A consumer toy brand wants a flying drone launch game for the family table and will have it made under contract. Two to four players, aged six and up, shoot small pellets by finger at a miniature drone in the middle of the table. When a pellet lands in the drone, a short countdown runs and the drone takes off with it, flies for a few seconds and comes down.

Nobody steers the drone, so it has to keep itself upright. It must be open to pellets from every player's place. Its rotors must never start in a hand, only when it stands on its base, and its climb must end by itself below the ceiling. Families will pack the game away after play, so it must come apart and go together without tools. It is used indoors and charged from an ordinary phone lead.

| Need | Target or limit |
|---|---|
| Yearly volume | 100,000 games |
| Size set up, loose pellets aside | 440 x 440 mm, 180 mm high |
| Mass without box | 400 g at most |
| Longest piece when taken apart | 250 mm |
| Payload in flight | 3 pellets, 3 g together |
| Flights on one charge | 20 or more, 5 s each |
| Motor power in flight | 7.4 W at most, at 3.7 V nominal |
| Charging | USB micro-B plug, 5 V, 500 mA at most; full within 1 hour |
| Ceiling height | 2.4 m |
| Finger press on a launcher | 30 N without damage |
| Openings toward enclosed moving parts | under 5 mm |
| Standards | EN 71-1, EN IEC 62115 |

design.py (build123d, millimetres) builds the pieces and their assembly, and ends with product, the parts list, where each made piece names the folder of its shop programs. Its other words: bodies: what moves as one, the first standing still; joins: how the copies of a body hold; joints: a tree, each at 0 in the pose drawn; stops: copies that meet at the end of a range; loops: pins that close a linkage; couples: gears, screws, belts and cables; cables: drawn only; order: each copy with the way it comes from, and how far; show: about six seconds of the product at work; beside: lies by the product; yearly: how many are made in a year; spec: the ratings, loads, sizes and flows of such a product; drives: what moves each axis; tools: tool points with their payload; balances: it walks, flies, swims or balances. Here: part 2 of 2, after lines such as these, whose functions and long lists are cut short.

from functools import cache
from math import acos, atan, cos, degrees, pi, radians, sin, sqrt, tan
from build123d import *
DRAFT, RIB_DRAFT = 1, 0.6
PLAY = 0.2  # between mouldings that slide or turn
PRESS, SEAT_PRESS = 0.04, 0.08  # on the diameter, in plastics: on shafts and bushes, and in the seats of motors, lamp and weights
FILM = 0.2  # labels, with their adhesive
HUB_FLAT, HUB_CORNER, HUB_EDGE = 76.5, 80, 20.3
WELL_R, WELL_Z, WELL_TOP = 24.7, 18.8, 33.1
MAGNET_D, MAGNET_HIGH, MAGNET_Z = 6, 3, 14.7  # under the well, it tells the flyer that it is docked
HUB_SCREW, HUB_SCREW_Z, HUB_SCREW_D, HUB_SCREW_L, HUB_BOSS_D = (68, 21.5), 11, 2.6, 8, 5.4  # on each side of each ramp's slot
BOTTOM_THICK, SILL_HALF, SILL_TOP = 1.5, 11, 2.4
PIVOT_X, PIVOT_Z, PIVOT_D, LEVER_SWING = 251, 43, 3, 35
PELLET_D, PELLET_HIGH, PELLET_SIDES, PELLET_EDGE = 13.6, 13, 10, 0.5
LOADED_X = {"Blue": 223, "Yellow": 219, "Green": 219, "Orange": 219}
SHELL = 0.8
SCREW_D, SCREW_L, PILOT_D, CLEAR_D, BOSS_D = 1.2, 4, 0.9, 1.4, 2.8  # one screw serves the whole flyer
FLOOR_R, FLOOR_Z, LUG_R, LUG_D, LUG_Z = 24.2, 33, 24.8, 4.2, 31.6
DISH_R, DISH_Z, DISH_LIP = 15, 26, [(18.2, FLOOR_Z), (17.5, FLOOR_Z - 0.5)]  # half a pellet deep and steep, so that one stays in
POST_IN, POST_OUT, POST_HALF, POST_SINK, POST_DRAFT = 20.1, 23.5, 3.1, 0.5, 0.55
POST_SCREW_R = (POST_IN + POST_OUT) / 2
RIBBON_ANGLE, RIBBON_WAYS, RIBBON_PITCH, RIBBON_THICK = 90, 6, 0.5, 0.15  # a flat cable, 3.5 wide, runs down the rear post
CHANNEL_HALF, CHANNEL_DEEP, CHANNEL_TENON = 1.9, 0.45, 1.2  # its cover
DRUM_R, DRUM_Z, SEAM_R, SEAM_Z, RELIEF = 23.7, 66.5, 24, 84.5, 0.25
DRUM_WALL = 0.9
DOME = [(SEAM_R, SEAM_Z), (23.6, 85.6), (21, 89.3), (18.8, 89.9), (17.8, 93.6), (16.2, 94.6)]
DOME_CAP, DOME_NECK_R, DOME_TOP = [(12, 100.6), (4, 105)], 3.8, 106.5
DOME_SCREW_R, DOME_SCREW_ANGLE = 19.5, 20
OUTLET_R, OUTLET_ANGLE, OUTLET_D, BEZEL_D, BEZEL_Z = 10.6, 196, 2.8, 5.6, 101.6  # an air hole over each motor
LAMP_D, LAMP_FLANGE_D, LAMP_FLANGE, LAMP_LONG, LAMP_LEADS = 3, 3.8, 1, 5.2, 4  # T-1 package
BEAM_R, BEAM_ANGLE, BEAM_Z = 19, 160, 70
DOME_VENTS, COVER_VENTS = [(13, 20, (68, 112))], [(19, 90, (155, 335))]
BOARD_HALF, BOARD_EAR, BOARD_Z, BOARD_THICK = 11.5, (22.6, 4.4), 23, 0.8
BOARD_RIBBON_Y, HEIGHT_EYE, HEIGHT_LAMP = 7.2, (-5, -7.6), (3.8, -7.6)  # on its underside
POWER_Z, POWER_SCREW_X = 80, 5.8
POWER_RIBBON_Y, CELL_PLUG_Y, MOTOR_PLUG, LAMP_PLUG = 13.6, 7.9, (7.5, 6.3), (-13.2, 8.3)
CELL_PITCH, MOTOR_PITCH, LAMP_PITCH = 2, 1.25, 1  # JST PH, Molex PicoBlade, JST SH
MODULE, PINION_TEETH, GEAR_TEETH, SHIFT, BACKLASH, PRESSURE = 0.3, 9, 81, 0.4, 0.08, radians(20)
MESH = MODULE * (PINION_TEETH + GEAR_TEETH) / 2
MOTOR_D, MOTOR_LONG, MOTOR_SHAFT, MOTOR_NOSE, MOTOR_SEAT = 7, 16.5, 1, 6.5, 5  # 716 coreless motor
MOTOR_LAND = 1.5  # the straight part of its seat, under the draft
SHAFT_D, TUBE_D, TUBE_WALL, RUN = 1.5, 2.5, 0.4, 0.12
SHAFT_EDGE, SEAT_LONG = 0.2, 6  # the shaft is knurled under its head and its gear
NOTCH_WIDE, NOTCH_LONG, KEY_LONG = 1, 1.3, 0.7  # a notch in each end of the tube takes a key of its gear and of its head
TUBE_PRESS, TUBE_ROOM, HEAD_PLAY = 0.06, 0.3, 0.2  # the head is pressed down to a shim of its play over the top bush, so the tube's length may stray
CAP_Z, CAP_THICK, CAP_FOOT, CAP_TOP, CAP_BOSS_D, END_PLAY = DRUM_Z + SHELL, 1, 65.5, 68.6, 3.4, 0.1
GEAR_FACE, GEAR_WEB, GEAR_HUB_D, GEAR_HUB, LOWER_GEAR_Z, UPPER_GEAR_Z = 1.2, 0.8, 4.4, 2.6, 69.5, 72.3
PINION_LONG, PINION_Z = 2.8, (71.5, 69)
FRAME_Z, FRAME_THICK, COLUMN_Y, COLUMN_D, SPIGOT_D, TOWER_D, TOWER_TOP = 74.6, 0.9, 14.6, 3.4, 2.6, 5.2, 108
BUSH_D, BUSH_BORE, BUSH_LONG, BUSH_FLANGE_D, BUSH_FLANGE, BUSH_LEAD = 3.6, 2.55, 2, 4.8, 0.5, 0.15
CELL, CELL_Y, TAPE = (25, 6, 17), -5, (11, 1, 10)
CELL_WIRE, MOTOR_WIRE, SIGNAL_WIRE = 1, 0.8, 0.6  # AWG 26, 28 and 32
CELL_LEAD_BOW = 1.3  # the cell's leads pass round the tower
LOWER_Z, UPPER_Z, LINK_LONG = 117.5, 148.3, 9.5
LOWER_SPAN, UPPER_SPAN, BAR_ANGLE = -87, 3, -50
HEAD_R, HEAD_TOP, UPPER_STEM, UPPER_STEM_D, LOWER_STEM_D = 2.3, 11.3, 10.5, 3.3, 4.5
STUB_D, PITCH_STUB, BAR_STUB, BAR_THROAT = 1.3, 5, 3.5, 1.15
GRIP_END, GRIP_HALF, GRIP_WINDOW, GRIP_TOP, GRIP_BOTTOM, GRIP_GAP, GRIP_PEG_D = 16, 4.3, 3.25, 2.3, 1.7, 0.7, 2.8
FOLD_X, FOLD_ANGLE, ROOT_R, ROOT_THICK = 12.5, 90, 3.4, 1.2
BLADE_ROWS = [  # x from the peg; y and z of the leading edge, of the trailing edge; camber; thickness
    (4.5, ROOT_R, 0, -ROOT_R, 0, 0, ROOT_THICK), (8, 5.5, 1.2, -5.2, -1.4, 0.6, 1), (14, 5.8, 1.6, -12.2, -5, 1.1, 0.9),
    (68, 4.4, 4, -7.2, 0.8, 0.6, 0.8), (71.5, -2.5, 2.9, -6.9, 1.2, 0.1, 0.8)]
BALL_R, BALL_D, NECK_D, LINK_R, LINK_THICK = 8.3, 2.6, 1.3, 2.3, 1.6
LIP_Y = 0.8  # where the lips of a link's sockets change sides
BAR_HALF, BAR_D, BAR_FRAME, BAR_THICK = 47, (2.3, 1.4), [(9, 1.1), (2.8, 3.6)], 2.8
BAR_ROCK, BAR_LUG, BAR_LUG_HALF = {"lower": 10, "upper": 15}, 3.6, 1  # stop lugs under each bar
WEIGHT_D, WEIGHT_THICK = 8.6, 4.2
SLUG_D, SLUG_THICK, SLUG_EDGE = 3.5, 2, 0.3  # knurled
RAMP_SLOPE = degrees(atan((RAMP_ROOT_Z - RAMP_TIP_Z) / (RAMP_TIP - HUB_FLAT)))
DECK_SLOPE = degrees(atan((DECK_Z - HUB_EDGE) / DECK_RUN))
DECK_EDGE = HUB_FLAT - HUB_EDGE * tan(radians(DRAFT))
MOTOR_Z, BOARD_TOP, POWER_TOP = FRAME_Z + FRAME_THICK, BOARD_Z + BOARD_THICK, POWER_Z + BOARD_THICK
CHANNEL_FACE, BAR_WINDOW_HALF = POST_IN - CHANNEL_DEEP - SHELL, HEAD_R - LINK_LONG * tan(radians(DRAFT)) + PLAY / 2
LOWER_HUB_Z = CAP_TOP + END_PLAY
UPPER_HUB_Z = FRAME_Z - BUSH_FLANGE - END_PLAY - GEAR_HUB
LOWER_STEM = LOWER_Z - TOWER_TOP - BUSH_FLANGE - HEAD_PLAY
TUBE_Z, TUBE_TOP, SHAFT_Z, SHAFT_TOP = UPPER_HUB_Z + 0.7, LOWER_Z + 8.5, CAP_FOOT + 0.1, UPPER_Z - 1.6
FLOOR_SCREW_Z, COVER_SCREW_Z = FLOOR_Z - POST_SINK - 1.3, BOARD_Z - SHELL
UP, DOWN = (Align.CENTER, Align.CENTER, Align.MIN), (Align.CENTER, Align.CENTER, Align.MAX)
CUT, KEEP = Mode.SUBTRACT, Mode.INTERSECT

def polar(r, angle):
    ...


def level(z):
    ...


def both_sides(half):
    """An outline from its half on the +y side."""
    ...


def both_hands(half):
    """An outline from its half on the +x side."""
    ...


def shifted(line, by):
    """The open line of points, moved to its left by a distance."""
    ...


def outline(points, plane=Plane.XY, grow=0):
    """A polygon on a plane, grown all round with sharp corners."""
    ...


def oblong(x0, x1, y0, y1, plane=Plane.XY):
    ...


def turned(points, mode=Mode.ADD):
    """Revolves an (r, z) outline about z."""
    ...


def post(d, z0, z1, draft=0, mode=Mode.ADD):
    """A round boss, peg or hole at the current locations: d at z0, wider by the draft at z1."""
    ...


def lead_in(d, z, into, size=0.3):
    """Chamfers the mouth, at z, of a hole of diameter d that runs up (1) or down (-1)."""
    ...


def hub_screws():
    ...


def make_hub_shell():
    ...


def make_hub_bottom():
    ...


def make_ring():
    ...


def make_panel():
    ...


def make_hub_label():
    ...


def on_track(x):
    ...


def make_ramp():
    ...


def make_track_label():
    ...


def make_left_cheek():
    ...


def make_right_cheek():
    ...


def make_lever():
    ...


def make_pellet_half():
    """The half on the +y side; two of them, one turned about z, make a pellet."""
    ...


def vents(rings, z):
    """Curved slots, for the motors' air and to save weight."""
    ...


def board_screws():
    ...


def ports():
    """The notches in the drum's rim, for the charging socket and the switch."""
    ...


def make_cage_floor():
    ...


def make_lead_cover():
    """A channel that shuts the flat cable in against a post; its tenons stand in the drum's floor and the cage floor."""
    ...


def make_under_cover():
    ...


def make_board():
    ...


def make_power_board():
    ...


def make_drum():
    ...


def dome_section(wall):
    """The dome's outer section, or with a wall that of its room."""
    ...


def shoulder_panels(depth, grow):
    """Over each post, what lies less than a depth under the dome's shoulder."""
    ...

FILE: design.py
@cache
def make_dome():
    lip = SEAM_R - DRUM_WALL - 0.1
    step_r, step_z = DOME[-1]
    with BuildPart() as inside:  # lip and bosses
        with PolarLocations(DOME_SCREW_R, 2, DOME_SCREW_ANGLE):
            post(BOSS_D, CAP_Z, step_z, RIB_DRAFT)
        turned([(SEAM_R, SEAM_Z), *shifted(DOME, SHELL / 2)[1:], (step_r - 1, step_z + 1), (SEAM_R, step_z + 1)], CUT)
        turned([(lip - SHELL, SEAM_Z - 1.3), (lip - 0.3, SEAM_Z - 1.3), (lip, SEAM_Z - 0.9), (lip, SEAM_Z), (lip + 0.5, SEAM_Z), (lip + 0.1, SEAM_Z + 0.9), (lip - SHELL - 0.1, SEAM_Z + 2.4)])
        add(ports(), mode=CUT)
        with PolarLocations(DOME_SCREW_R, 2, DOME_SCREW_ANGLE):
            post(PILOT_D, CAP_Z + SCREW_L, CAP_Z, RIB_DRAFT, CUT)
    with BuildPart() as pins:  # keep the motors in their seats
        with PolarLocations(MESH + 1.8, 2):
            post(1.4, MOTOR_Z + MOTOR_LONG + 0.3, DOME_TOP, DRAFT)
        revolve(dome_section(SHELL / 2), Axis.Z, mode=KEEP)
    with BuildPart() as room:
        revolve(dome_section(SHELL), Axis.Z)
        add(shoulder_panels(SHELL + RELIEF, SHELL), mode=CUT)
    with BuildPart() as dome:
        revolve(dome_section(0), Axis.Z)
        post(2 * DOME_NECK_R, DOME_TOP, DOME_CAP[1][1] - 0.5, 5)
        with PolarLocations(OUTLET_R, 2, OUTLET_ANGLE):
            post(BEZEL_D, BEZEL_Z, step_z, 3)
        add(room.part, mode=CUT)
        add([inside.part, pins.part])
        add(shoulder_panels(RELIEF, 0), mode=CUT)
        post(TOWER_D + 0.1, DOME_TOP, SEAM_Z, RIB_DRAFT, CUT)  # the neck steadies the tower, which lifts the mast's whirl over 5000 rpm
        with PolarLocations(OUTLET_R, 2, OUTLET_ANGLE):
            post(OUTLET_D, step_z, DOME_TOP, mode=CUT)
        extrude(vents(DOME_VENTS, step_z), DOME_TOP - step_z, mode=CUT)
    return dome.part


# ---------------------------------------------------------------- drive

def teeth(count, shift, thinned):
    """An involute wheel with a tooth on +x."""
    involute = lambda a: tan(a) - a
    pitch = MODULE * count / 2
    base, tip, root = pitch * cos(PRESSURE), pitch + MODULE * (1 + shift), pitch - MODULE * (1.25 - shift)
    thick = MODULE * (pi / 2 + 2 * shift * tan(PRESSURE)) - thinned
    half = lambda r: degrees(thick / 2 / pitch + involute(PRESSURE) - involute(acos(min(base / r, 1))))
    start, step = max(base, root), 360 / count
    radii, edges = (start, (start + tip) / 2, tip), []
    for a in (k * step for k in range(count)):
        for s in (-1, 1):
            edges.append(Edge.make_three_point_arc(*[polar(r, a + s * half(r)) for r in radii]))
            if root < start:
                edges.append(Edge.make_line(polar(root, a + s * half(start)), polar(start, a + s * half(start))))
        edges.append(Edge.make_line(polar(tip, a - half(tip)), polar(tip, a + half(tip))))
        edges.append(Edge.make_line(polar(root, a + half(start)), polar(root, a + step - half(start))))
    with BuildSketch() as wheel:
        make_face(edges)
    return wheel.sketch


def main_gear(rim_z):
    """On z = 0 stands its hub, without the bore."""
    rim_in = MODULE * GEAR_TEETH / 2 - 1.4
    with BuildPart() as gear:
        extrude(Pos(0, 0, rim_z) * teeth(GEAR_TEETH, -SHIFT, BACKLASH), GEAR_FACE)
        for z0, z1 in ((rim_z, rim_z + (GEAR_FACE - GEAR_WEB) / 2), (rim_z + GEAR_FACE, rim_z + (GEAR_FACE + GEAR_WEB) / 2)):
            post(2 * rim_in, z0, z1, mode=CUT)
        with PolarLocations(6.7, 5):
            post(6.2, 0, GEAR_HUB, mode=CUT)
        post(GEAR_HUB_D, 0, GEAR_HUB)
    return gear.part


def tube_key(z, high):
    """The key on +x that stands on the shoulder, at z, of a seat for the tube."""
    half = (NOTCH_WIDE - PLAY) / 2
    extrude(oblong(TUBE_D / 2 - TUBE_WALL, TUBE_D / 2 + 0.2, -half, half, level(z)), high)


@cache
def make_lower_gear():
    with BuildPart() as gear:
        add(main_gear(LOWER_GEAR_Z - LOWER_HUB_Z))
        post(SHAFT_D - PRESS, 0, GEAR_HUB, mode=CUT)
        lead_in(SHAFT_D - PRESS, GEAR_HUB, -1, 0.2)
    return gear.part


@cache
def make_upper_gear():
    with BuildPart() as gear:
        add(main_gear(UPPER_GEAR_Z - UPPER_HUB_Z))
        post(TUBE_D - 2 * TUBE_WALL, 0, GEAR_HUB, mode=CUT)
        post(TUBE_D - TUBE_PRESS, TUBE_Z - UPPER_HUB_Z, GEAR_HUB, mode=CUT)
        lead_in(TUBE_D - TUBE_PRESS, GEAR_HUB, -1, 0.2)
        tube_key(TUBE_Z - UPPER_HUB_Z, KEY_LONG)
    return gear.part


@cache
def make_pinion():
    with BuildPart() as pinion:
        extrude(teeth(PINION_TEETH, SHIFT, 0), PINION_LONG)
        post(MOTOR_SHAFT - PRESS, 0, PINION_LONG, mode=CUT)
        lead_in(MOTOR_SHAFT - PRESS, PINION_LONG, -1, 0.15)
    return pinion.part


@cache
def make_gear_frame():
    middle, wall_y, seat_d = (FRAME_Z + TOWER_TOP) / 2, CELL_Y + TAPE[1], MOTOR_D + 1.8
    with BuildPart() as frame:
        with BuildSketch(level(FRAME_Z)):
            SlotCenterToCenter(2 * COLUMN_Y, 5, rotation=90)
            Rectangle(2 * MESH, 7)
            Polygon(*both_hands([(2.5, CELL_Y - CELL[1]), (6.5, CELL_Y - CELL[1] / 2), (6.5, 0)]), align=None)  # the cell's shelf
            with PolarLocations(MESH, 2):
                Circle(seat_d / 2 + 0.3)
        extrude(amount=FRAME_THICK)
        post(TOWER_D, TOWER_TOP, MOTOR_Z, RIB_DRAFT)
        extrude(oblong(-6, 6, wall_y, wall_y + 1, level(MOTOR_Z)), TAPE[2] + 2, taper=RIB_DRAFT)  # the cell's wall, and its web
        extrude(oblong(-0.6, 0.6, wall_y + 0.5, -2, level(MOTOR_Z)), TAPE[2] + 2, taper=RIB_DRAFT)
        extrude(oblong(-MESH, MESH, -0.45, 0.45, level(MOTOR_Z)), 2.8)
        extrude(oblong(-0.45, 0.45, 0, COLUMN_Y, level(MOTOR_Z)), 1.5)
        with PolarLocations(MESH, 2):
            post(seat_d, MOTOR_Z + MOTOR_SEAT, MOTOR_Z, DRAFT)
            post(MOTOR_D - SEAT_PRESS, MOTOR_Z, MOTOR_Z + MOTOR_LAND, mode=CUT)
            post(MOTOR_D - SEAT_PRESS, MOTOR_Z + MOTOR_LAND, MOTOR_Z + MOTOR_SEAT, RIB_DRAFT, CUT)
            lead_in(MOTOR_D - SEAT_PRESS, MOTOR_Z + MOTOR_SEAT, -1)
            post(4.2, FRAME_Z, MOTOR_Z, mode=CUT)  # lets the pinion through
        with PolarLocations(POWER_SCREW_X, 2):
            post(BOSS_D, POWER_Z, MOTOR_Z, DRAFT)
            post(PILOT_D, POWER_TOP - SCREW_L - 0.6, POWER_Z, RIB_DRAFT, CUT)
        with PolarLocations(COLUMN_Y, 2, 90):
            post(COLUMN_D, CAP_Z + CAP_THICK, FRAME_Z, DRAFT)
            post(SPIGOT_D + SEAT_PRESS, CAP_Z, CAP_Z + CAP_THICK)
            post(PILOT_D, CAP_Z + SCREW_L, CAP_Z, RIB_DRAFT, CUT)
        for z, into in ((FRAME_Z, 1), (TOWER_TOP, -1)):
            post(TUBE_D + 0.4, middle, z, 0.55, CUT)
            post(BUSH_D - PRESS, z, z + into * (BUSH_LONG + 0.2), mode=CUT)
            lead_in(BUSH_D - PRESS, z, into, 0.2)
    return frame.part


@cache
def make_gear_cap():
    """Its boss is the inner shaft's lower bearing, and centres the gearbox in the drum."""
    with BuildPart() as cap:
        with BuildSketch(level(CAP_Z)):
            SlotCenterToCenter(2 * COLUMN_Y, 5, rotation=90)
        extrude(amount=CAP_THICK)
        post(CAP_BOSS_D, CAP_FOOT, CAP_TOP)
        post(SHAFT_D + RUN, CAP_FOOT, CAP_TOP, mode=CUT)
        lead_in(SHAFT_D + RUN, CAP_TOP, -1, 0.2)
        with PolarLocations(COLUMN_Y, 2, 90):
            post(SPIGOT_D, CAP_Z, CAP_TOP, mode=CUT)
            lead_in(SPIGOT_D, CAP_Z + CAP_THICK, -1, 0.2)
    return cap.part


@cache
def make_bush():
    """The flange lies under z = 0."""
    with BuildPart() as bush:
        turned([(BUSH_BORE / 2, -BUSH_FLANGE), (BUSH_FLANGE_D / 2, -BUSH_FLANGE), (BUSH_FLANGE_D / 2, 0), (BUSH_D / 2, 0),
                (BUSH_D / 2, BUSH_LONG - 2 * BUSH_LEAD), (BUSH_D / 2 - BUSH_LEAD, BUSH_LONG), (BUSH_BORE / 2, BUSH_LONG)])
    return bush.part


def rod(d, long, edge):
    with BuildPart() as part:
        post(d, 0, long)
        chamfer(part.edges().filter_by(GeomType.CIRCLE), edge)
    return part.part


@cache
def make_inner_shaft():
    return rod(SHAFT_D, SHAFT_TOP - SHAFT_Z, SHAFT_EDGE)


@cache
def make_outer_tube():
    long = TUBE_TOP - TUBE_Z
    with BuildPart() as tube:
        post(TUBE_D, 0, long)
        post(TUBE_D - 2 * TUBE_WALL, 0, long, mode=CUT)
        with BuildSketch(Plane.YZ):
            with Locations((0, 0), (0, long)):
                SlotOverall(2 * NOTCH_LONG, NOTCH_WIDE, rotation=90)
        extrude(amount=TUBE_D, mode=CUT)
    return tube.part


# ---------------------------------------------------------------- rotors

def head(span, stem, stem_d):
    """A rotor head without its bore. The flybar's stubs lie along x, the grips' at the angle span."""
    with BuildPart() as part:
        top_r = HEAD_R - HEAD_TOP * tan(radians(DRAFT))
        turned([(0, -stem), (stem_d / 2 - 0.3, -stem), (stem_d / 2 - 0.1, 0.3 - stem), (stem_d / 2, -3), (HEAD_R - 0.05, -2), (HEAD_R, 0),
                (top_r + 0.01, HEAD_TOP - 0.4), (top_r - 0.4, HEAD_TOP), (0, HEAD_TOP)])
        with Locations(Rot(0, 0, span) * Rot(0, 90, 0)):
            post(2.2, 0.1 - GRIP_WINDOW, GRIP_WINDOW - 0.1)
            post(STUB_D, -PITCH_STUB, PITCH_STUB)
        with Locations(Pos(0, 0, LINK_LONG) * Rot(0, 90, 0)):
            post(STUB_D, -BAR_STUB, BAR_STUB)
    return part.part


@cache
def make_lower_head():
    tube_end = TUBE_TOP + TUBE_ROOM - LOWER_Z
    with BuildPart() as part:
        add(head(LOWER_SPAN - BAR_ANGLE + 90, LOWER_STEM, LOWER_STEM_D))
        post(TUBE_D - TUBE_PRESS, tube_end - SEAT_LONG, -LOWER_STEM, 0.55, CUT)  # bores and key
        post(TUBE_D - TUBE_PRESS, tube_end - SEAT_LONG, tube_end, mode=CUT)
        tube_key(tube_end, -TUBE_ROOM - KEY_LONG)
        post(SHAFT_D + RUN, tube_end, HEAD_TOP, mode=CUT)  # the inner shaft's upper bearing
    return part.part


@cache
def make_upper_head():
    shaft_end = SHAFT_TOP - UPPER_Z
    with BuildPart() as part:
        add(head(UPPER_SPAN - BAR_ANGLE + 90, UPPER_STEM, UPPER_STEM_D))
        post(SHAFT_D - PRESS, -UPPER_STEM, shaft_end, mode=CUT)  # bores
        lead_in(SHAFT_D - PRESS, -UPPER_STEM, 1, 0.2)
        post(1.8, 1.5, HEAD_TOP, DRAFT, CUT)
    return part.part


def grip_plate(thick):
    """One half of a blade holder, on z = 0, with the jaws' gap, the window and the bearing grooves."""
    block = FOLD_X - ROOT_R - PLAY
    with BuildPart() as plate:
        with BuildSketch():
            SlotCenterToCenter(2 * FOLD_X, 2 * (GRIP_END - FOLD_X))
            Polygon(*both_sides([(-block, GRIP_END - FOLD_X), (-PITCH_STUB, GRIP_HALF), (PITCH_STUB, GRIP_HALF), (block, GRIP_END - FOLD_X)]), align=None)
        extrude(amount=thick)
        chamfer(plate.faces().sort_by(Axis.Z)[-1].edges(), thick / 4)
        Box(2 * GRIP_WINDOW, 2 * GRIP_WINDOW, thick, align=UP, mode=CUT)
        for s in (1, -1):
            extrude(oblong(s * (block - 0.05), s * (GRIP_END + 1), -GRIP_HALF, GRIP_HALF), GRIP_GAP, mode=CUT)
        with Locations(Rot(0, 90, 0)):
            post(STUB_D + PLAY, -PITCH_STUB - 0.2, PITCH_STUB + 0.2, mode=CUT)
    return plate.part


def ball_arms(start):
    """Two ball studs on the y axis, from start outward."""
    with BuildPart() as arms:
        with Locations(Rot(90, 0, 0)):
            for s in (1, -1):
                post(NECK_D, s * start, s * BALL_R)
                with Locations((0, 0, s * BALL_R)):
                    Sphere(BALL_D / 2)
    return arms.part


@cache
def make_grip_top():
    with BuildPart() as grip:
        add(grip_plate(GRIP_TOP))
        add(ball_arms(GRIP_WINDOW))
        with PolarLocations(FOLD_X, 2):
            post(GRIP_PEG_D, GRIP_GAP, -GRIP_GAP)
            post(PILOT_D, -GRIP_GAP, GRIP_TOP, mode=CUT)
    return grip.part


@cache
def make_grip_bottom():
    """Built upside down, as it lies in its mould."""
    with BuildPart() as grip:
        add(grip_plate(GRIP_BOTTOM))
        with Locations(Rot(90, 0, 0)):
            post(NECK_D + PLAY, -GRIP_HALF, GRIP_HALF, mode=CUT)
        with PolarLocations(FOLD_X, 2):
            post(CLEAR_D, 0, GRIP_BOTTOM, mode=CUT)
    return grip.part


def camber_line(row, hand, lift=0):
    x, lead_y, lead_z, trail_y, trail_z, camber, _ = row
    points = [(x, hand * lead_y, lead_z + lift), (x, hand * (lead_y + trail_y) / 2, (lead_z + trail_z) / 2 + camber + lift), (x, hand * trail_y, trail_z + lift)]
    return Edge.make_three_point_arc(*points) if camber else Edge.make_line(points[0], points[2])


def blade():
    """A blade that turns anticlockwise, about its folding peg."""
    sections = []
    for row in BLADE_ROWS:
        top, under = (camber_line(row, 1, s * row[-1] / 2) for s in (1, -1))
        sections.append(Face(Wire([top, Edge.make_line(top @ 1, under @ 1), under, Edge.make_line(under @ 0, top @ 0)])))
    with BuildPart() as part:
        with BuildSketch():
            Circle(ROOT_R)
            Rectangle(BLADE_ROWS[0][0], 2 * ROOT_R, align=(Align.MIN, Align.CENTER))
            Circle((GRIP_PEG_D + PLAY) / 2, mode=CUT)
        extrude(amount=ROOT_THICK / 2, both=True)
        loft(sections, ruled=True)
    return part.part


@cache
def make_lower_blade():
    return blade()


@cache
def make_upper_blade():
    with BuildPart() as part:
        add(mirror(blade(), Plane.XZ, mode=Mode.PRIVATE))
    return part.part


def flybar(span, rock):
    """The bar lies along x and rocks about y; its balls stand square to blades at the angle span."""
    (nose, _), (_, half) = BAR_FRAME
    touch = HEAD_R - (LINK_LONG - BAR_LUG - 0.6) * tan(radians(DRAFT))
    window = (touch + BAR_LUG * sin(radians(rock))) / cos(radians(rock))  # a lug under each of its ends stops the bar on the head
    with BuildPart() as bar:
        extrude(outline(both_sides([(-x, y) for x, y in BAR_FRAME] + BAR_FRAME[::-1])), BAR_THICK / 2, both=True)
        with BuildSketch(Plane.XZ):  # saddles over the pivot
            Circle(WEIGHT_THICK / 2)
            Rectangle(2 * nose, WEIGHT_THICK, align=(Align.CENTER, Align.MIN), mode=KEEP)
        extrude(amount=half, both=True)
        lugs = both_hands([(window + 1.2, -BAR_LUG), (nose - 2.5, -BAR_THICK / 2)])
        extrude(outline(lugs, Plane.XZ), BAR_LUG_HALF, both=True)
        add(Rot(0, 0, span) * ball_arms(2))
        with Locations(Rot(0, 90, 0), Rot(0, -90, 0)):
            with Locations((0, 0, nose - 1)):
                Cone(BAR_D[0] / 2 - 0.05, BAR_D[1] / 2, BAR_HALF - nose - 2, align=UP)
        with BuildPart(mode=Mode.PRIVATE) as weight:
            Cylinder(WEIGHT_D / 2, WEIGHT_THICK)
            fillet(weight.edges().filter_by(GeomType.CIRCLE), 0.9)
            post(SLUG_D - SEAT_PRESS, -WEIGHT_THICK / 2, 0.3 + SLUG_THICK - WEIGHT_THICK / 2, mode=CUT)
        with PolarLocations(BAR_HALF, 2):
            add(weight.part)
        Box(2 * window, 2 * BAR_WINDOW_HALF, 2 * BAR_LUG, mode=CUT)
        with BuildSketch(Plane.XZ):  # keyholes that snap over the head's stubs
            Circle((STUB_D + PLAY) / 2)
            Polygon(*both_hands([(0.8, -BAR_THICK / 2), (BAR_THROAT / 2, -0.6), (BAR_THROAT / 2, 0)]), align=None)
        extrude(amount=half + 0.1, both=True, mode=CUT)
    return bar.part


@cache
def make_lower_flybar():
    return flybar(LOWER_SPAN - BAR_ANGLE, BAR_ROCK["lower"])


@cache
def make_upper_flybar():
    return flybar(UPPER_SPAN - BAR_ANGLE, BAR_ROCK["upper"])


@cache
def make_slug():
    return rod(SLUG_D, SLUG_THICK, SLUG_EDGE)


@cache
def make_link():
    socket = (BALL_D + PLAY) / 2
    with BuildPart() as link:
        with BuildSketch():
            SlotCenterToCenter(LINK_LONG, 2 * LINK_R)
            SlotOverall(LINK_LONG - 2 * LINK_R + 0.2, 2 * LINK_R - 1.8, mode=CUT)
            Rectangle(LINK_LONG, 0.8, mode=CUT)  # slits let the eyes spring over the balls
        extrude(amount=LINK_THICK / 2, both=True)
        with PolarLocations(LINK_LONG / 2, 2):
            Sphere(socket, mode=CUT)
        for way, mode in ((1, KEEP), (-1, CUT)):  # each lip lies over an open side, so that the mould has no undercut
            with BuildSketch():
                with PolarLocations(LINK_LONG / 2, 2):
                    Circle(socket)
                Rectangle(2 * LINK_LONG, 2 * LIP_Y, mode=mode)
            extrude(amount=way * LINK_THICK, mode=CUT)
    return link.part


@cache
def make_cell_tape():
    with BuildPart() as tape:
        Box(TAPE[0], TAPE[2], TAPE[1], align=UP)
    return tape.part


# ---------------------------------------------------------------- bought parts

@cache
def make_screw(d, long):
    head_r, head_high = 0.95 * d, 0.83 * d
    with BuildPart() as screw:
        turned([(0, -long), (0.1 * d, -long), (d / 2, 0.8 * d - long), (d / 2, 0), (head_r, 0), (head_r, 0.58 * head_high), (0.7 * head_r, head_high), (0, head_high)])
        with BuildSketch(level(head_high)):
            Rectangle(d, d / 5)
            Rectangle(d / 5, d)
        extrude(amount=-head_high / 2, mode=CUT)
    return screw.part


@cache
def make_motor():
    with BuildPart() as case:
        add(rod(MOTOR_D, MOTOR_LONG, 0.3))
        post(MOTOR_SHAFT + 0.04, 0, MOTOR_LONG - 2, mode=CUT)
    return case.part


@cache
def make_motor_shaft():
    return rod(MOTOR_SHAFT, MOTOR_NOSE + MOTOR_LONG - 2.05, 0.1)


@cache
def make_magnet():
    return rod(MAGNET_D, MAGNET_HIGH, 0.15)


@cache
def make_cell():
    with BuildPart() as cell:
        Box(*CELL, align=UP)
        fillet(cell.edges().filter_by(Axis.X), 1)
    return cell.part


@cache
def make_lamp():
    with BuildPart() as lamp:
        post(LAMP_FLANGE_D, 0, LAMP_FLANGE)
        post(LAMP_D, 0, LAMP_LONG - LAMP_D / 2)
        with Locations((0, 0, LAMP_LONG - LAMP_D / 2)):
            Sphere(LAMP_D / 2)
        with Locations((0, 1.27), (0, -1.27)):
            Box(0.5, 0.5, LAMP_LEADS, align=DOWN)
    return lamp.part


# ---------------------------------------------------------------- places

def mating(angle, turn, driver, follower):
    """How far a wheel is turned to mesh with one that is turned by turn and sees it at the angle."""
    return angle + 180 - 180 / follower + (angle - turn) * driver / follower


COLOURS = {"Blue": (45, "#2f5cb0"), "Yellow": (135, "#d8c414"), "Green": (225, "#1f7a4c"), "Orange": (315, "#f2601c")}
SPARE_PELLETS = {"Blue": [(193, 134.5, 20), (204, 105, 0)], "Yellow": [(-201, 119, 10), (-173.5, 103.5, 50)],
                 "Green": [(-103, -179, 110), (-69.5, -178, 65)], "Orange": [(118.5, -180, 0), (118.5, -202.5, 90)]}
FLIP = Rot(180, 0, 0)
RAMP_AT = {colour: Rot(0, 0, angle) for colour, (angle, _) in COLOURS.items()}
PIVOT_AT = {colour: place * Pos(PIVOT_X, 0, PIVOT_Z) for colour, place in RAMP_AT.items()}
PELLETS_AT = {colour: [place * Pos(0, 0, PELLET_HIGH / 2) * Rot(0, 0, half) for place in (RAMP_AT[colour] * on_track(LOADED_X[colour]) * Pos(0, 0, FILM) * Rot(0, 0, 90), *(Pos(x, y) * Rot(0, 0, a) for x, y, a in spare)) for half in (0, 180)]
              for colour, spare in SPARE_PELLETS.items()}
QUARTERS, HALVES = [Rot(0, 0, a) for a in range(0, 360, 90)], [Rot(0, 0, 0), Rot(0, 0, 180)]
HEAD_TURN = BAR_ANGLE - 90  # also that of the tube's notches and of both gears, whose teeth stand in line to let a pinion past
MOTOR_AT = [half * Pos(MESH, 0, MOTOR_Z) for half in HALVES]
PINION_AT = [Pos(*polar(MESH, angle), z) * Rot(0, 0, mating(angle, HEAD_TURN, GEAR_TEETH, PINION_TEETH)) for angle, z in zip((0, 180), PINION_Z)]
ROTOR_AT = {"lower": Pos(0, 0, LOWER_Z) * Rot(0, 0, LOWER_SPAN), "upper": Pos(0, 0, UPPER_Z) * Rot(0, 0, UPPER_SPAN)}
BAR_AT = {"lower": Pos(0, 0, LOWER_Z + LINK_LONG) * Rot(0, 0, BAR_ANGLE), "upper": Pos(0, 0, UPPER_Z + LINK_LONG) * Rot(0, 0, BAR_ANGLE)}
BEAM_AT = Rot(0, 0, BEAM_ANGLE) * Pos(BEAM_R, 0, BEAM_Z + LAMP_FLANGE) * FLIP

if __name__ == "__main__":
    screw = make_screw(SCREW_D, SCREW_L)
    assembly = Compound(children=[
        Location() * make_hub_shell(),  # Hub shell-1
        Location() * make_hub_bottom(),  # Hub bottom-1
        *[Pos(*p, HUB_SCREW_Z - BOTTOM_THICK) * FLIP * make_screw(HUB_SCREW_D, HUB_SCREW_L) for p in hub_screws()],  # Hub screw
        Pos(0, 0, MAGNET_Z) * make_magnet(),  # Magnet-1
        Location() * make_ring(),  # Ring-1
        *[q * make_panel() for q in QUARTERS],  # Panel
        *[r * Pos(DECK_EDGE, 0, HUB_EDGE) * Rot(0, DECK_SLOPE, 0) * make_hub_label() for r in RAMP_AT.values()],  # Hub label
        *[r * make_ramp() for r in RAMP_AT.values()],  # Ramp
        *[r * on_track(HUB_FLAT) * make_track_label() for r in RAMP_AT.values()],  # Track label
        PIVOT_AT["Blue"] * make_left_cheek(),  # Blue left cheek-1
        PIVOT_AT["Blue"] * make_right_cheek(),  # Blue right cheek-1
        PIVOT_AT["Blue"] * make_lever(),  # Blue lever-1
        *[p * make_pellet_half() for p in PELLETS_AT["Blue"]],  # Blue pellet half
        PIVOT_AT["Yellow"] * make_left_cheek(),  # Yellow left cheek-1
        PIVOT_AT["Yellow"] * make_right_cheek(),  # Yellow right cheek-1
        PIVOT_AT["Yellow"] * make_lever(),  # Yellow lever-1
        *[p * make_pellet_half() for p in PELLETS_AT["Yellow"]],  # Yellow pellet half
        PIVOT_AT["Green"] * make_left_cheek(),  # Green left cheek-1
        PIVOT_AT["Green"] * make_right_cheek(),  # Green right cheek-1
        PIVOT_AT["Green"] * make_lever(),  # Green lever-1
        *[p * make_pellet_half() for p in PELLETS_AT["Green"]],  # Green pellet half
        PIVOT_AT["Orange"] * make_left_cheek(),  # Orange left cheek-1
        PIVOT_AT["Orange"] * make_right_cheek(),  # Orange right cheek-1
        PIVOT_AT["Orange"] * make_lever(),  # Orange lever-1
        *[p * make_pellet_half() for p in PELLETS_AT["Orange"]],  # Orange pellet half
        Location() * make_drum(),  # Drum-1
        Location() * make_dome(),  # Dome-1
        *[h * Pos(*polar(DOME_SCREW_R, DOME_SCREW_ANGLE), DRUM_Z) * FLIP * screw for h in HALVES],  # Dome screw
        Location() * make_cage_floor(),  # Cage floor-1
        *[q * Pos(POST_SCREW_R, 0, FLOOR_SCREW_Z) * FLIP * screw for q in QUARTERS],  # Floor screw
        Rot(0, 0, RIBBON_ANGLE) * make_lead_cover(),  # Lead cover-1
        Pos(0, 0, BOARD_Z) * make_board(),  # Board-1
        Location() * make_under_cover(),  # Under cover-1
        *[Pos(*p, COVER_SCREW_Z) * FLIP * screw for p in board_screws()],  # Cover screw
        BEAM_AT * make_lamp(),  # Beam lamp-1
        Pos(0, 0, POWER_Z) * make_power_board(),  # Power board-1
        *[h * Pos(POWER_SCREW_X, 0, POWER_TOP) * screw for h in HALVES],  # Board screw
        Location() * make_gear_frame(),  # Gear frame-1
        Location() * make_gear_cap(),  # Gear cap-1
        *[h * Pos(0, COLUMN_Y, DRUM_Z) * FLIP * screw for h in HALVES],  # Gearbox screw
        *[p * make_bush() for p in (Pos(0, 0, FRAME_Z), Pos(0, 0, TOWER_TOP) * FLIP)],  # Bush
        MOTOR_AT[0] * make_motor(),  # Motor-1
        MOTOR_AT[0] * Pos(0, 0, -MOTOR_NOSE) * make_motor_shaft(),  # Motor shaft-1
        MOTOR_AT[1] * make_motor(),  # Upper motor-1
        MOTOR_AT[1] * Pos(0, 0, -MOTOR_NOSE) * make_motor_shaft(),  # Upper motor shaft-1
        *[p * make_pinion() for p in PINION_AT],  # Pinion
        Pos(0, 0, UPPER_HUB_Z) * Rot(0, 0, HEAD_TURN) * make_upper_gear(),  # Upper gear-1
        Pos(0, 0, LOWER_HUB_Z) * Rot(0, 0, HEAD_TURN) * make_lower_gear(),  # Lower gear-1
        Pos(0, 0, TUBE_Z) * Rot(0, 0, HEAD_TURN) * make_outer_tube(),  # Outer tube-1
        Pos(0, 0, SHAFT_Z) * make_inner_shaft(),  # Inner shaft-1
        Pos(0, CELL_Y - CELL[1] / 2, MOTOR_Z) * make_cell(),  # Cell-1
        Pos(0, CELL_Y + TAPE[1], MOTOR_Z + 1.5 + TAPE[2] / 2) * Rot(90, 0, 0) * make_cell_tape(),  # Cell tape-1
        Pos(0, 0, LOWER_Z) * Rot(0, 0, HEAD_TURN) * make_lower_head(),  # Lower head-1
        Pos(0, 0, UPPER_Z) * Rot(0, 0, HEAD_TURN) * make_upper_head(),  # Upper head-1
        *[r * make_grip_top() for r in ROTOR_AT.values()],  # Grip top
        *[r * FLIP * make_grip_bottom() for r in ROTOR_AT.values()],  # Grip bottom

        *[r * h * Pos(FOLD_X, 0, -GRIP_BOTTOM) * FLIP * screw for r in ROTOR_AT.values() for h in HALVES],  # Grip screw
        *[ROTOR_AT["lower"] * h * Pos(FOLD_X, 0) * make_lower_blade() for h in HALVES],  # Lower blade
        *[ROTOR_AT["upper"] * h * Pos(FOLD_X, 0) * make_upper_blade() for h in HALVES],  # Upper blade
        BAR_AT["lower"] * make_lower_flybar(),  # Lower flybar-1
        BAR_AT["upper"] * make_upper_flybar(),  # Upper flybar-1
        *[b * h * Pos(BAR_HALF, 0, 0.3 - WEIGHT_THICK / 2) * make_slug() for b in BAR_AT.values() for h in HALVES],  # Flybar slug
        *[r * h * Pos(0, BALL_R, LINK_LONG / 2) * Rot(90, 0, 90) * make_link() for r in ROTOR_AT.values() for h in HALVES],  # Link
    ])

# ---------------------------------------------------------------- product

def copies(name, count):
    return [f"{name}-{k + 1}" for k in range(count)]


def spot(place, x=0, y=0, z=0):
    return list((place * Pos(x, y, z)).position)


def way(place, x=0, y=0, z=0):
    return list((place * Pos(x, y, z)).position - place.position)


def made(folder, material, finish, **more):
    return {"folder": folder, "material": material, "finish": finish, **more}


def put(names, toward=None, travel=30, **more):
    return {"put": [names] if isinstance(names, str) else names, **({"from": toward, "travel": travel} if toward else {}), **more}


def spin(angle):
    return {"lower rotor": angle, "upper rotor": -angle}


def lead(d, finish, *points):
    return {"d": d, "finish": f"{finish} rubber", "through": [["flyer", list(at), list(heading)] for at, heading in points]}


def arch(start, plug, top, bow=0):
    """The way of a lead that rises from its part, bends over at the height top, bowed toward +x, and comes down into its plug."""
    (x0, y0, _), (x1, y1, _) = start, plug
    over = Vector(x1 - x0, y1 - y0).normalized()
    return (start, ABOVE), (((x0 + x1) / 2 + bow, (y0 + y1) / 2, top), over), (plug, BELOW)


ABOVE, BELOW = [0, 0, 1], [0, 0, -1]
WHITE, BLACK, TEAL, LABEL = "#f4f4f6 plastic", "#1c1c20 plastic", "#1597a3 plastic", "#0c5678 plastic"
ACETAL, RATIO = "acetal (POM)", GEAR_TEETH / PINION_TEETH
MOTOR = "brushed coreless motor 716, {}, 3.7 V 1 A, 0.6 mN m, 50000 rpm free, with {} and {} leads and a PicoBlade plug"
# The motors are sold in two hands, seen from the shaft's end, and told apart by their leads; the first lead is the plus, on pin 1
MOTORS = {"Motor": ("anticlockwise", "white", "black"), "Upper motor": ("clockwise", "red", "blue")}
MOTOR_TOP, CELL_TOP, RIBBON_Y = MOTOR_Z + MOTOR_LONG, MOTOR_Z + CELL[2], POST_IN - CHANNEL_DEEP / 2
CLIMB, SKID, THROW, MISSES = 120, 125, 90 + RAMP_SLOPE, ("blue", "yellow", "orange")
THROW_FROM, THROW_TO = (on_track(LOADED_X["Green"]) * Pos(0, 0, FILM + PELLET_HIGH / 2)).position, Vector(2, 0, DISH_Z + PLAY + PELLET_D / 2)
THROW_ABOUT = (THROW_FROM + THROW_TO) / 2 + (THROW_TO - THROW_FROM).cross(Vector(0, 1, 0)) / (2 * tan(radians(THROW / 2)))

pieces = {
    "Hub shell": made("hub_shell", "ABS", WHITE), "Hub bottom": made("hub_bottom", "ABS", WHITE),
    "Ring": made("ring", "ABS", TEAL), "Panel": made("panel", "ABS", TEAL), "Ramp": made("ramp", "ABS", WHITE),
    "Hub label": made("hub_label", "PET", LABEL), "Track label": made("track_label", "PET", LABEL),
    "Drum": made("drum", "PP", WHITE), "Dome": made("dome", "PP", WHITE),
    "Cage floor": made("cage_floor", "PP", "#1b86b4 plastic"),  # tinted and translucent, so that the lamps and the pellet beam shine through it; drawn opaque
    "Under cover": made("under_cover", "PP", BLACK), "Lead cover": made("lead_cover", "PP", WHITE),
    "Board": made("board", "FR4", "green"), "Power board": made("power_board", "FR4", "green"),
    "Gear frame": made("gear_frame", "ABS", BLACK), "Gear cap": made("gear_cap", ACETAL, BLACK),
    "Pinion": made("pinion", "PA6", WHITE),
    "Upper gear": made("upper_gear", ACETAL, WHITE), "Lower gear": made("lower_gear", ACETAL, WHITE),
    "Bush": made("bush", "brass C360", "brass"),
    "Outer tube": made("outer_tube", "stainless steel 304", "stainless steel"), "Inner shaft": made("inner_shaft", "stainless steel 420", "stainless steel"),
    "Cell tape": made("cell_tape", "foam", "white foam"),
    "Lower head": made("lower_head", ACETAL, BLACK), "Upper head": made("upper_head", ACETAL, BLACK),
    "Grip top": made("grip_top", "PA6", BLACK), "Grip bottom": made("grip_bottom", "PA6", BLACK),
    "Lower blade": made("lower_blade", "PP", "#ecebf4 plastic"), "Upper blade": made("upper_blade", "PP", "#ecebf4 plastic"),
    "Lower flybar": made("lower_flybar", "PA6", BLACK), "Upper flybar": made("upper_flybar", "PA6", BLACK),
    "Flybar slug": made("flybar_slug", "cold-heading steel C10C", "zinc steel"),
    "Link": made("link", ACETAL, BLACK, flexible=True),  # its slit eyes spring over the balls; it is stiff along its length
    "Hub screw": {"bought": f"TAPPING {HUB_SCREW_D}x{HUB_SCREW_L}"},
    **{f"{name} screw": {"bought": f"TAPPING {SCREW_D}x{SCREW_L}"} for name in ("Dome", "Floor", "Cover", "Gearbox", "Board", "Grip")},
    "Magnet": {"bought": f"MAGNET {MAGNET_D}x{MAGNET_HIGH}"},
    **{name: {"bought": MOTOR.format(*kind), "finish": "nickel", "material": "steel", "grams": 2.8} for name, kind in MOTORS.items()},
    **{f"{name} shaft": {"bought": MOTOR.format(*kind), "finish": "steel", "material": "steel", "grams": 0.12} for name, kind in MOTORS.items()},
    "Cell": {"bought": "lithium-polymer cell 3.7 V 150 mAh 25C, 6 x 17 x 25, with protection board, 10k thermistor and three leads to a JST PH plug", "finish": "aluminium", "grams": 4.4},
    "Beam lamp": {"bought": "infrared LED 3 mm 940 nm 90 deg 20 mA, with sleeved leads and a JST SH plug", "finish": "clear", "material": "epoxy", "grams": 0.1},
}
bodies = {
    "base": ["Hub shell-1"],
    "flyer": ["Drum-1", "Dome-1", "Cage floor-1", "Under cover-1", "Lead cover-1", "Board-1", "Power board-1", "Beam lamp-1", "Gear frame-1", "Gear cap-1", "Cell-1", "Cell tape-1",
              "Motor-1", "Upper motor-1", *copies("Floor screw", 4), *[name for kind in ("Bush", "Dome screw", "Cover screw", "Gearbox screw", "Board screw") for name in copies(kind, 2)]],
    "motor": ["Motor shaft-1", "Pinion-1"], "upper motor": ["Upper motor shaft-1", "Pinion-2"],
    "lower rotor": ["Outer tube-1", "Upper gear-1", "Lower head-1"], "upper rotor": ["Inner shaft-1", "Lower gear-1", "Upper head-1"],
}
joins = [
    ["Ring-1", "Hub shell-1", "glue"], *[[name, "Hub shell-1", "glue"] for name in copies("Panel", 4) + copies("Hub label", 4)],
    *[[name, "Hub shell-1", "snap"] for name in copies("Ramp", 4)], *[[*pair, "glue"] for pair in zip(copies("Track label", 4), copies("Ramp", 4))],
    *[[name, "Gear frame-1", "press"] for name in ("Bush-1", "Bush-2", "Motor-1", "Upper motor-1", "Gear cap-1")],
    ["Cell tape-1", "Gear frame-1", "glue"], ["Cell-1", "Cell tape-1", "glue"],
    ["Beam lamp-1", "Drum-1", "press"], ["Pinion-1", "Motor shaft-1", "press"], ["Pinion-2", "Upper motor shaft-1", "press"],
    ["Upper gear-1", "Outer tube-1", "press"], ["Lower head-1", "Outer tube-1", "press"], ["Lower gear-1", "Inner shaft-1", "press"], ["Upper head-1", "Inner shaft-1", "press"],
]
joints = [
    {"name": "flight", "type": "slide", "on": "base", "moves": "flyer", "at": [0, 0, WELL_Z], "axis": ABOVE, "range": [0, CLIMB], "comes_out": True, "holds_by": "load"},
    {"name": "lower rotor", "type": "hinge", "on": "flyer", "moves": "lower rotor", "at": [0, 0, TOWER_TOP], "axis": ABOVE},
    {"name": "upper rotor", "type": "hinge", "on": "flyer", "moves": "upper rotor", "at": [0, 0, CAP_TOP], "axis": ABOVE},
    *[{"name": name, "type": "hinge", "on": "flyer", "moves": name, "at": spot(place), "axis": ABOVE} for name, place in zip(("motor", "upper motor"), MOTOR_AT)],
]
stops, loops, beside, rotor_steps, launcher_steps, pellet_steps = [], [], [], [], [], []

for n, (rotor, place) in enumerate(ROTOR_AT.items()):
    title, pair, rock = rotor.title(), (2 * n + 1, 2 * n + 2), BAR_ROCK[rotor]
    bar, holder, head_copy = f"{rotor} flybar", f"{rotor} holder", f"{title} head-1"
    slugs, screws = [f"Flybar slug-{k}" for k in pair], [f"Grip screw-{k}" for k in pair]
    bodies[bar], bodies[holder] = [f"{title} flybar-1", *slugs], [f"Grip top-{n + 1}", f"Grip bottom-{n + 1}", *screws]
    joins += [[slug, f"{title} flybar-1", "press"] for slug in slugs]
    # The flybar snaps over the head's stubs, and its links tilt the holder by 6 degrees (lower) or 12 (upper)
    joints += [{"name": bar, "type": "hinge", "on": f"{rotor} rotor", "moves": bar, "at": spot(BAR_AT[rotor]), "axis": way(BAR_AT[rotor], y=1), "range": [-rock, rock]},
               {"name": f"{rotor} pitch", "type": "hinge", "on": f"{rotor} rotor", "moves": holder, "at": spot(place), "axis": way(place, x=1)}]
    stops += [{"joint": bar, "at": at, "between": [f"{title} flybar-1", head_copy]} for at in (-rock, rock)]
    for k, half in enumerate(HALVES):
        link, fold = f"{rotor} link {k + 1}", f"{rotor} blade {k + 1}"
        bodies[link], bodies[fold] = [f"Link-{pair[k]}"], [f"{title} blade-{k + 1}"]
        joints += [{"name": link, "type": "ball", "on": bar, "moves": link, "at": spot(place * half, 0, BALL_R, LINK_LONG), "axis": ABOVE},
                   {"name": fold, "type": "hinge", "on": holder, "moves": fold, "at": spot(place * half, FOLD_X), "axis": ABOVE, "range": [-FOLD_ANGLE, FOLD_ANGLE], "holds_by": "load"}]
        loops.append({"between": [link, holder], "type": "ball", "at": spot(place * half, 0, BALL_R), "axis": way(place, y=1)})
    rotor_steps.append({"group": f"{rotor} head", "steps": [
        put(head_copy), put(f"Grip top-{n + 1}", ABOVE), put(copies(f"{title} blade", 2), BELOW), put(f"Grip bottom-{n + 1}", BELOW), put(screws, BELOW),
        {"group": bar, "steps": [put(f"{title} flybar-1"), put(slugs, BELOW, 10)]}, put(f"@{bar}", ABOVE, 10),
        *[put(f"Link-{pair[k]}", way(place * half, y=1), 10) for k, half in enumerate(HALVES)]]})

for n, (colour, (_, shade)) in enumerate(COLOURS.items()):
    left, right, lever, ramp = f"{colour} left cheek-1", f"{colour} right cheek-1", f"{colour} lever-1", f"Ramp-{n + 1}"
    name, place, halves = f"{colour.lower()} lever", PIVOT_AT[colour], copies(f"{colour} pellet half", 6)
    pieces.update({f"{colour} {kind}": made(kind.replace(" ", "_"), "ABS", f"{shade} plastic") for kind in ("left cheek", "right cheek", "lever", "pellet half")})
    bodies[name] = [lever]
    joins += [[left, right, "glue"], [left, ramp, "snap"], [right, ramp, "snap"], *[[a, b, "glue"] for a, b in zip(halves[::2], halves[1::2])]]
    joints.append({"name": name, "type": "hinge", "on": "base", "moves": name, "at": spot(place), "axis": way(place, y=1), "range": [0, LEVER_SWING], "holds_by": "hand"})
    stops += [{"joint": name, "at": at, "between": [lever, left]} for at in (0, LEVER_SWING)]
    beside += halves[2:]
    pellet = f"{colour.lower()} pellet"
    bodies[pellet] = halves[:2]
    # A pellet is loose: the lever's toe kicks it up the track, and it jumps from the hub's slope into the cage or falls short.
    if colour == "Green":
        path = {"type": "turn-slide", "at": spot(RAMP_AT[colour], THROW_ABOUT.X, 0, THROW_ABOUT.Z), "axis": ABOVE, "about": way(place, y=-1), "range": {"turn": [0, THROW], "slide": [0, 2.5 * CLIMB]}}
    else:
        path = {"type": "slide", "at": spot(PELLETS_AT[colour][0]), "axis": way(RAMP_AT[colour] * on_track(0), x=-1), "range": [0, SKID]}
    joints.append({"name": pellet, "on": "base", "moves": pellet, **path, "loose": True})
    launcher_steps += [
        {"group": f"{colour} launcher", "steps": [put(left), put(lever, way(place, y=1)), put(right, way(place, y=1))]},
        {"group": f"{colour} ramp", "steps": [put(ramp), put(f"Track label-{n + 1}", ABOVE, 10), put(f"@{colour} launcher", ABOVE, 15)]},
        put(f"@{colour} ramp", way(place, x=1))]
    for k in (0, 2, 4):
        group = f"{colour} pellet {k // 2 + 1}"
        pellet_steps += [{"group": group, "steps": [put(halves[k]), put(halves[k + 1], way(PELLETS_AT[colour][k + 1], y=1), 10)]}, put(f"@{group}", ABOVE)]

# Rails. VBUS: 5 V, 0.22 A from the micro-USB socket to the charger, which gives the cell 1.4C, and only while its thermistor reads 3 to 43 C.
# VBAT: 3.7 V, 2 A, from the cell's plug to pin 1 of both motors' plugs on the power board. Each motor has a low-side MOSFET (Q1, Q2) and a flyback diode.
# Both return through Q3, which only the switch turns on, and a shunt; the controller ramps them, holds the sum to 2 A, and cuts a blocked rotor off.
# The switch, in the drum's rear, puts the cell either on the charger (off) or on VCC: 3.7 V, 70 mA, by the flat cable to the board under the cage floor.
# The flat cable's ways: gate of Q1 (pin PB0), ground, shunt (PA3), gate of Q2 (PB1), beam lamp (PA4), VCC.
# On the board, PA2, PA6 and PA7, read with the beam on and off; a Hall switch on PA0, so that it starts only in its well;
# a 38 kHz receiver on PB3, fed through an RC filter against the motors' ripple, and its lamp on PA5, which look down and end the climb; the four blue lamps on PB2.
# The controller's program (countdown, flight timer, cut-offs) is left out
cables = [
    *[lead(d, colour, *arch((CELL[0] / 2 - 3.5 + 1.4 * k, CELL_Y - CELL[1] / 2, CELL_TOP), (CELL_PITCH * k, CELL_PLUG_Y, POWER_TOP + 6), CELL_TOP + 5, CELL_LEAD_BOW))
      for k, d, colour in ((-1, CELL_WIRE, "red"), (0, CELL_WIRE, "black"), (1, SIGNAL_WIRE, "white"))],
    *[lead(MOTOR_WIRE, colour, *arch((s * (MESH - 1 + k), k, MOTOR_TOP), (s * (MOTOR_PLUG[0] + k * MOTOR_PITCH / 2), MOTOR_PLUG[1], POWER_TOP + 4), MOTOR_TOP + 3))
      for s, (_, plus, minus) in zip((1, -1), MOTORS.values()) for k, colour in ((-1, plus), (1, minus))],
    *[lead(SIGNAL_WIRE, "white", *arch(spot(BEAM_AT, 0, 1.27 * k, -LAMP_LEADS), (LAMP_PLUG[0] + k * LAMP_PITCH / 2, LAMP_PLUG[1], POWER_TOP + 4), POWER_TOP + 7)) for k in (1, -1)],
    *[lead(RIBBON_THICK, "white", ((x, POWER_RIBBON_Y + 3, POWER_TOP + 0.6), (0, 1, 0)), *[((x, RIBBON_Y, z), BELOW) for z in (POWER_Z - 1, DRUM_Z, FLOOR_Z, BOARD_Z + 4)],
           *[((x, BOARD_RIBBON_Y + y, BOARD_Z - 0.6), (0, -1, 0)) for y in (7, 3)])
      for x in (RIBBON_PITCH * (k - (RIBBON_WAYS - 1) / 2) for k in range(RIBBON_WAYS))],  # the flat cable, way by way
]

order = [
    put("Hub shell-1"), put(["Ring-1", *copies("Panel", 4), *copies("Hub label", 4)], ABOVE, 10),
    put("Magnet-1", BELOW), put("Hub bottom-1", BELOW), put(copies("Hub screw", 8), BELOW),
    *launcher_steps, *pellet_steps,
    {"group": "flyer", "steps": [
        put("Drum-1"), put("Beam lamp-1", ABOVE),
        {"group": "gearbox", "steps": [
            put("Gear frame-1"), put("Bush-1", BELOW, 15), put("Bush-2", ABOVE, 10),
            {"group": "tube", "steps": [put("Upper gear-1"), put("Outer tube-1", ABOVE, 10)]}, put("@tube", BELOW, 65),
            {"group": "shaft", "steps": [put("Lower gear-1"), put("Inner shaft-1", ABOVE, 10)]}, put("@shaft", BELOW, 85), put("Gear cap-1", BELOW, 10),
            *[step for k, motor in enumerate(MOTORS, 1) for step in ({"group": f"motor {k}", "steps": [put([f"{motor}-1", f"{motor} shaft-1"]), put(f"Pinion-{k}", BELOW, 10)]}, put(f"@motor {k}", ABOVE, 40))],
            put("Cell tape-1", [0, -1, 0], 15), put("Cell-1", [0, -1, 0], 15), put("Power board-1", [0, 1, 0], 25), put(copies("Board screw", 2), ABOVE, 35)]},
        put("@gearbox", ABOVE), put(copies("Gearbox screw", 2), BELOW, 45), put("Dome-1", ABOVE, 85), put(copies("Dome screw", 2), BELOW, 45),
        rotor_steps[0], put("@lower head", ABOVE, 45), rotor_steps[1], put("@upper head", ABOVE, 15), put("Lead cover-1", BELOW, 40),
        put("Cage floor-1", BELOW, 10), put(copies("Floor screw", 4), BELOW, 20), put("Board-1", BELOW, 10), put("Under cover-1", BELOW, 10), put(copies("Cover screw", 2), BELOW, 10)]},
    put("@flyer", ABOVE),
]

product = {
    "name": "Flying drone launch game",
    "yearly": 100000,
    "pieces": pieces, "bodies": bodies, "joins": joins, "joints": joints, "stops": stops, "loops": loops, "beside": beside,
    "couples": [{"follows": "motor", "drive": "lower rotor", "ratio": -RATIO, "between": ["Pinion-1", "Upper gear-1"]},
                {"follows": "upper motor", "drive": "upper rotor", "ratio": -RATIO, "between": ["Pinion-2", "Lower gear-1"]}],
    # Each motor turns its rotor with 0.6 mN m x 9 x 0.9, at 3140 rpm and 0.97 A. Behind the 0.33 ohm of cell, leads and switches
    # a cell of 3.7 V thus gives 0.55 N of lift; the flyer weighs 0.4 N. The peak is where the controller cuts off.
    "drives": [{"joint": f"{rotor} rotor", "by": [f"{motor}-1", f"{motor} shaft-1"], "rated": 0.0049, "peak": 0.0065, "speed": 18800, "brake": False} for rotor, motor in zip(ROTOR_AT, MOTORS)],
    "tools": [{"on": "Cage floor-1", "at": [0, 0, DISH_Z], "payload_kg": 0.003}],
    "balances": True,  # the flyer flies; the base stands on the table
    "cables": cables, "order": order,
    "show": [{"move": {**{f"{c} lever": LEVER_SWING for c in MISSES}, **{f"{c} pellet": SKID for c in MISSES}}, "seconds": 0.8},
             {"move": {**{f"{c} lever": 0 for c in MISSES}, "green lever": LEVER_SWING, "green pellet.turn": THROW}, "seconds": 0.8},
             {"move": {"green lever": 0, **spin(720)}, "seconds": 1, "steady": True},
             {"move": {**spin(1800), "flight": CLIMB, "green pellet.slide": CLIMB}, "seconds": 1.4, "steady": True},
             {"move": {**spin(2520), "lower flybar": 9, "upper flybar": -9}, "seconds": 0.8, "steady": True},
             {"move": {**spin(3600), "flight": 0, "green pellet.slide": 0, "lower flybar": 0, "upper flybar": 0}, "seconds": 1.4, "steady": True}],
    "spec": {"size": [395, 395, 160], "grams": 300, "volts": 3.7, "watts": 7.4},
}
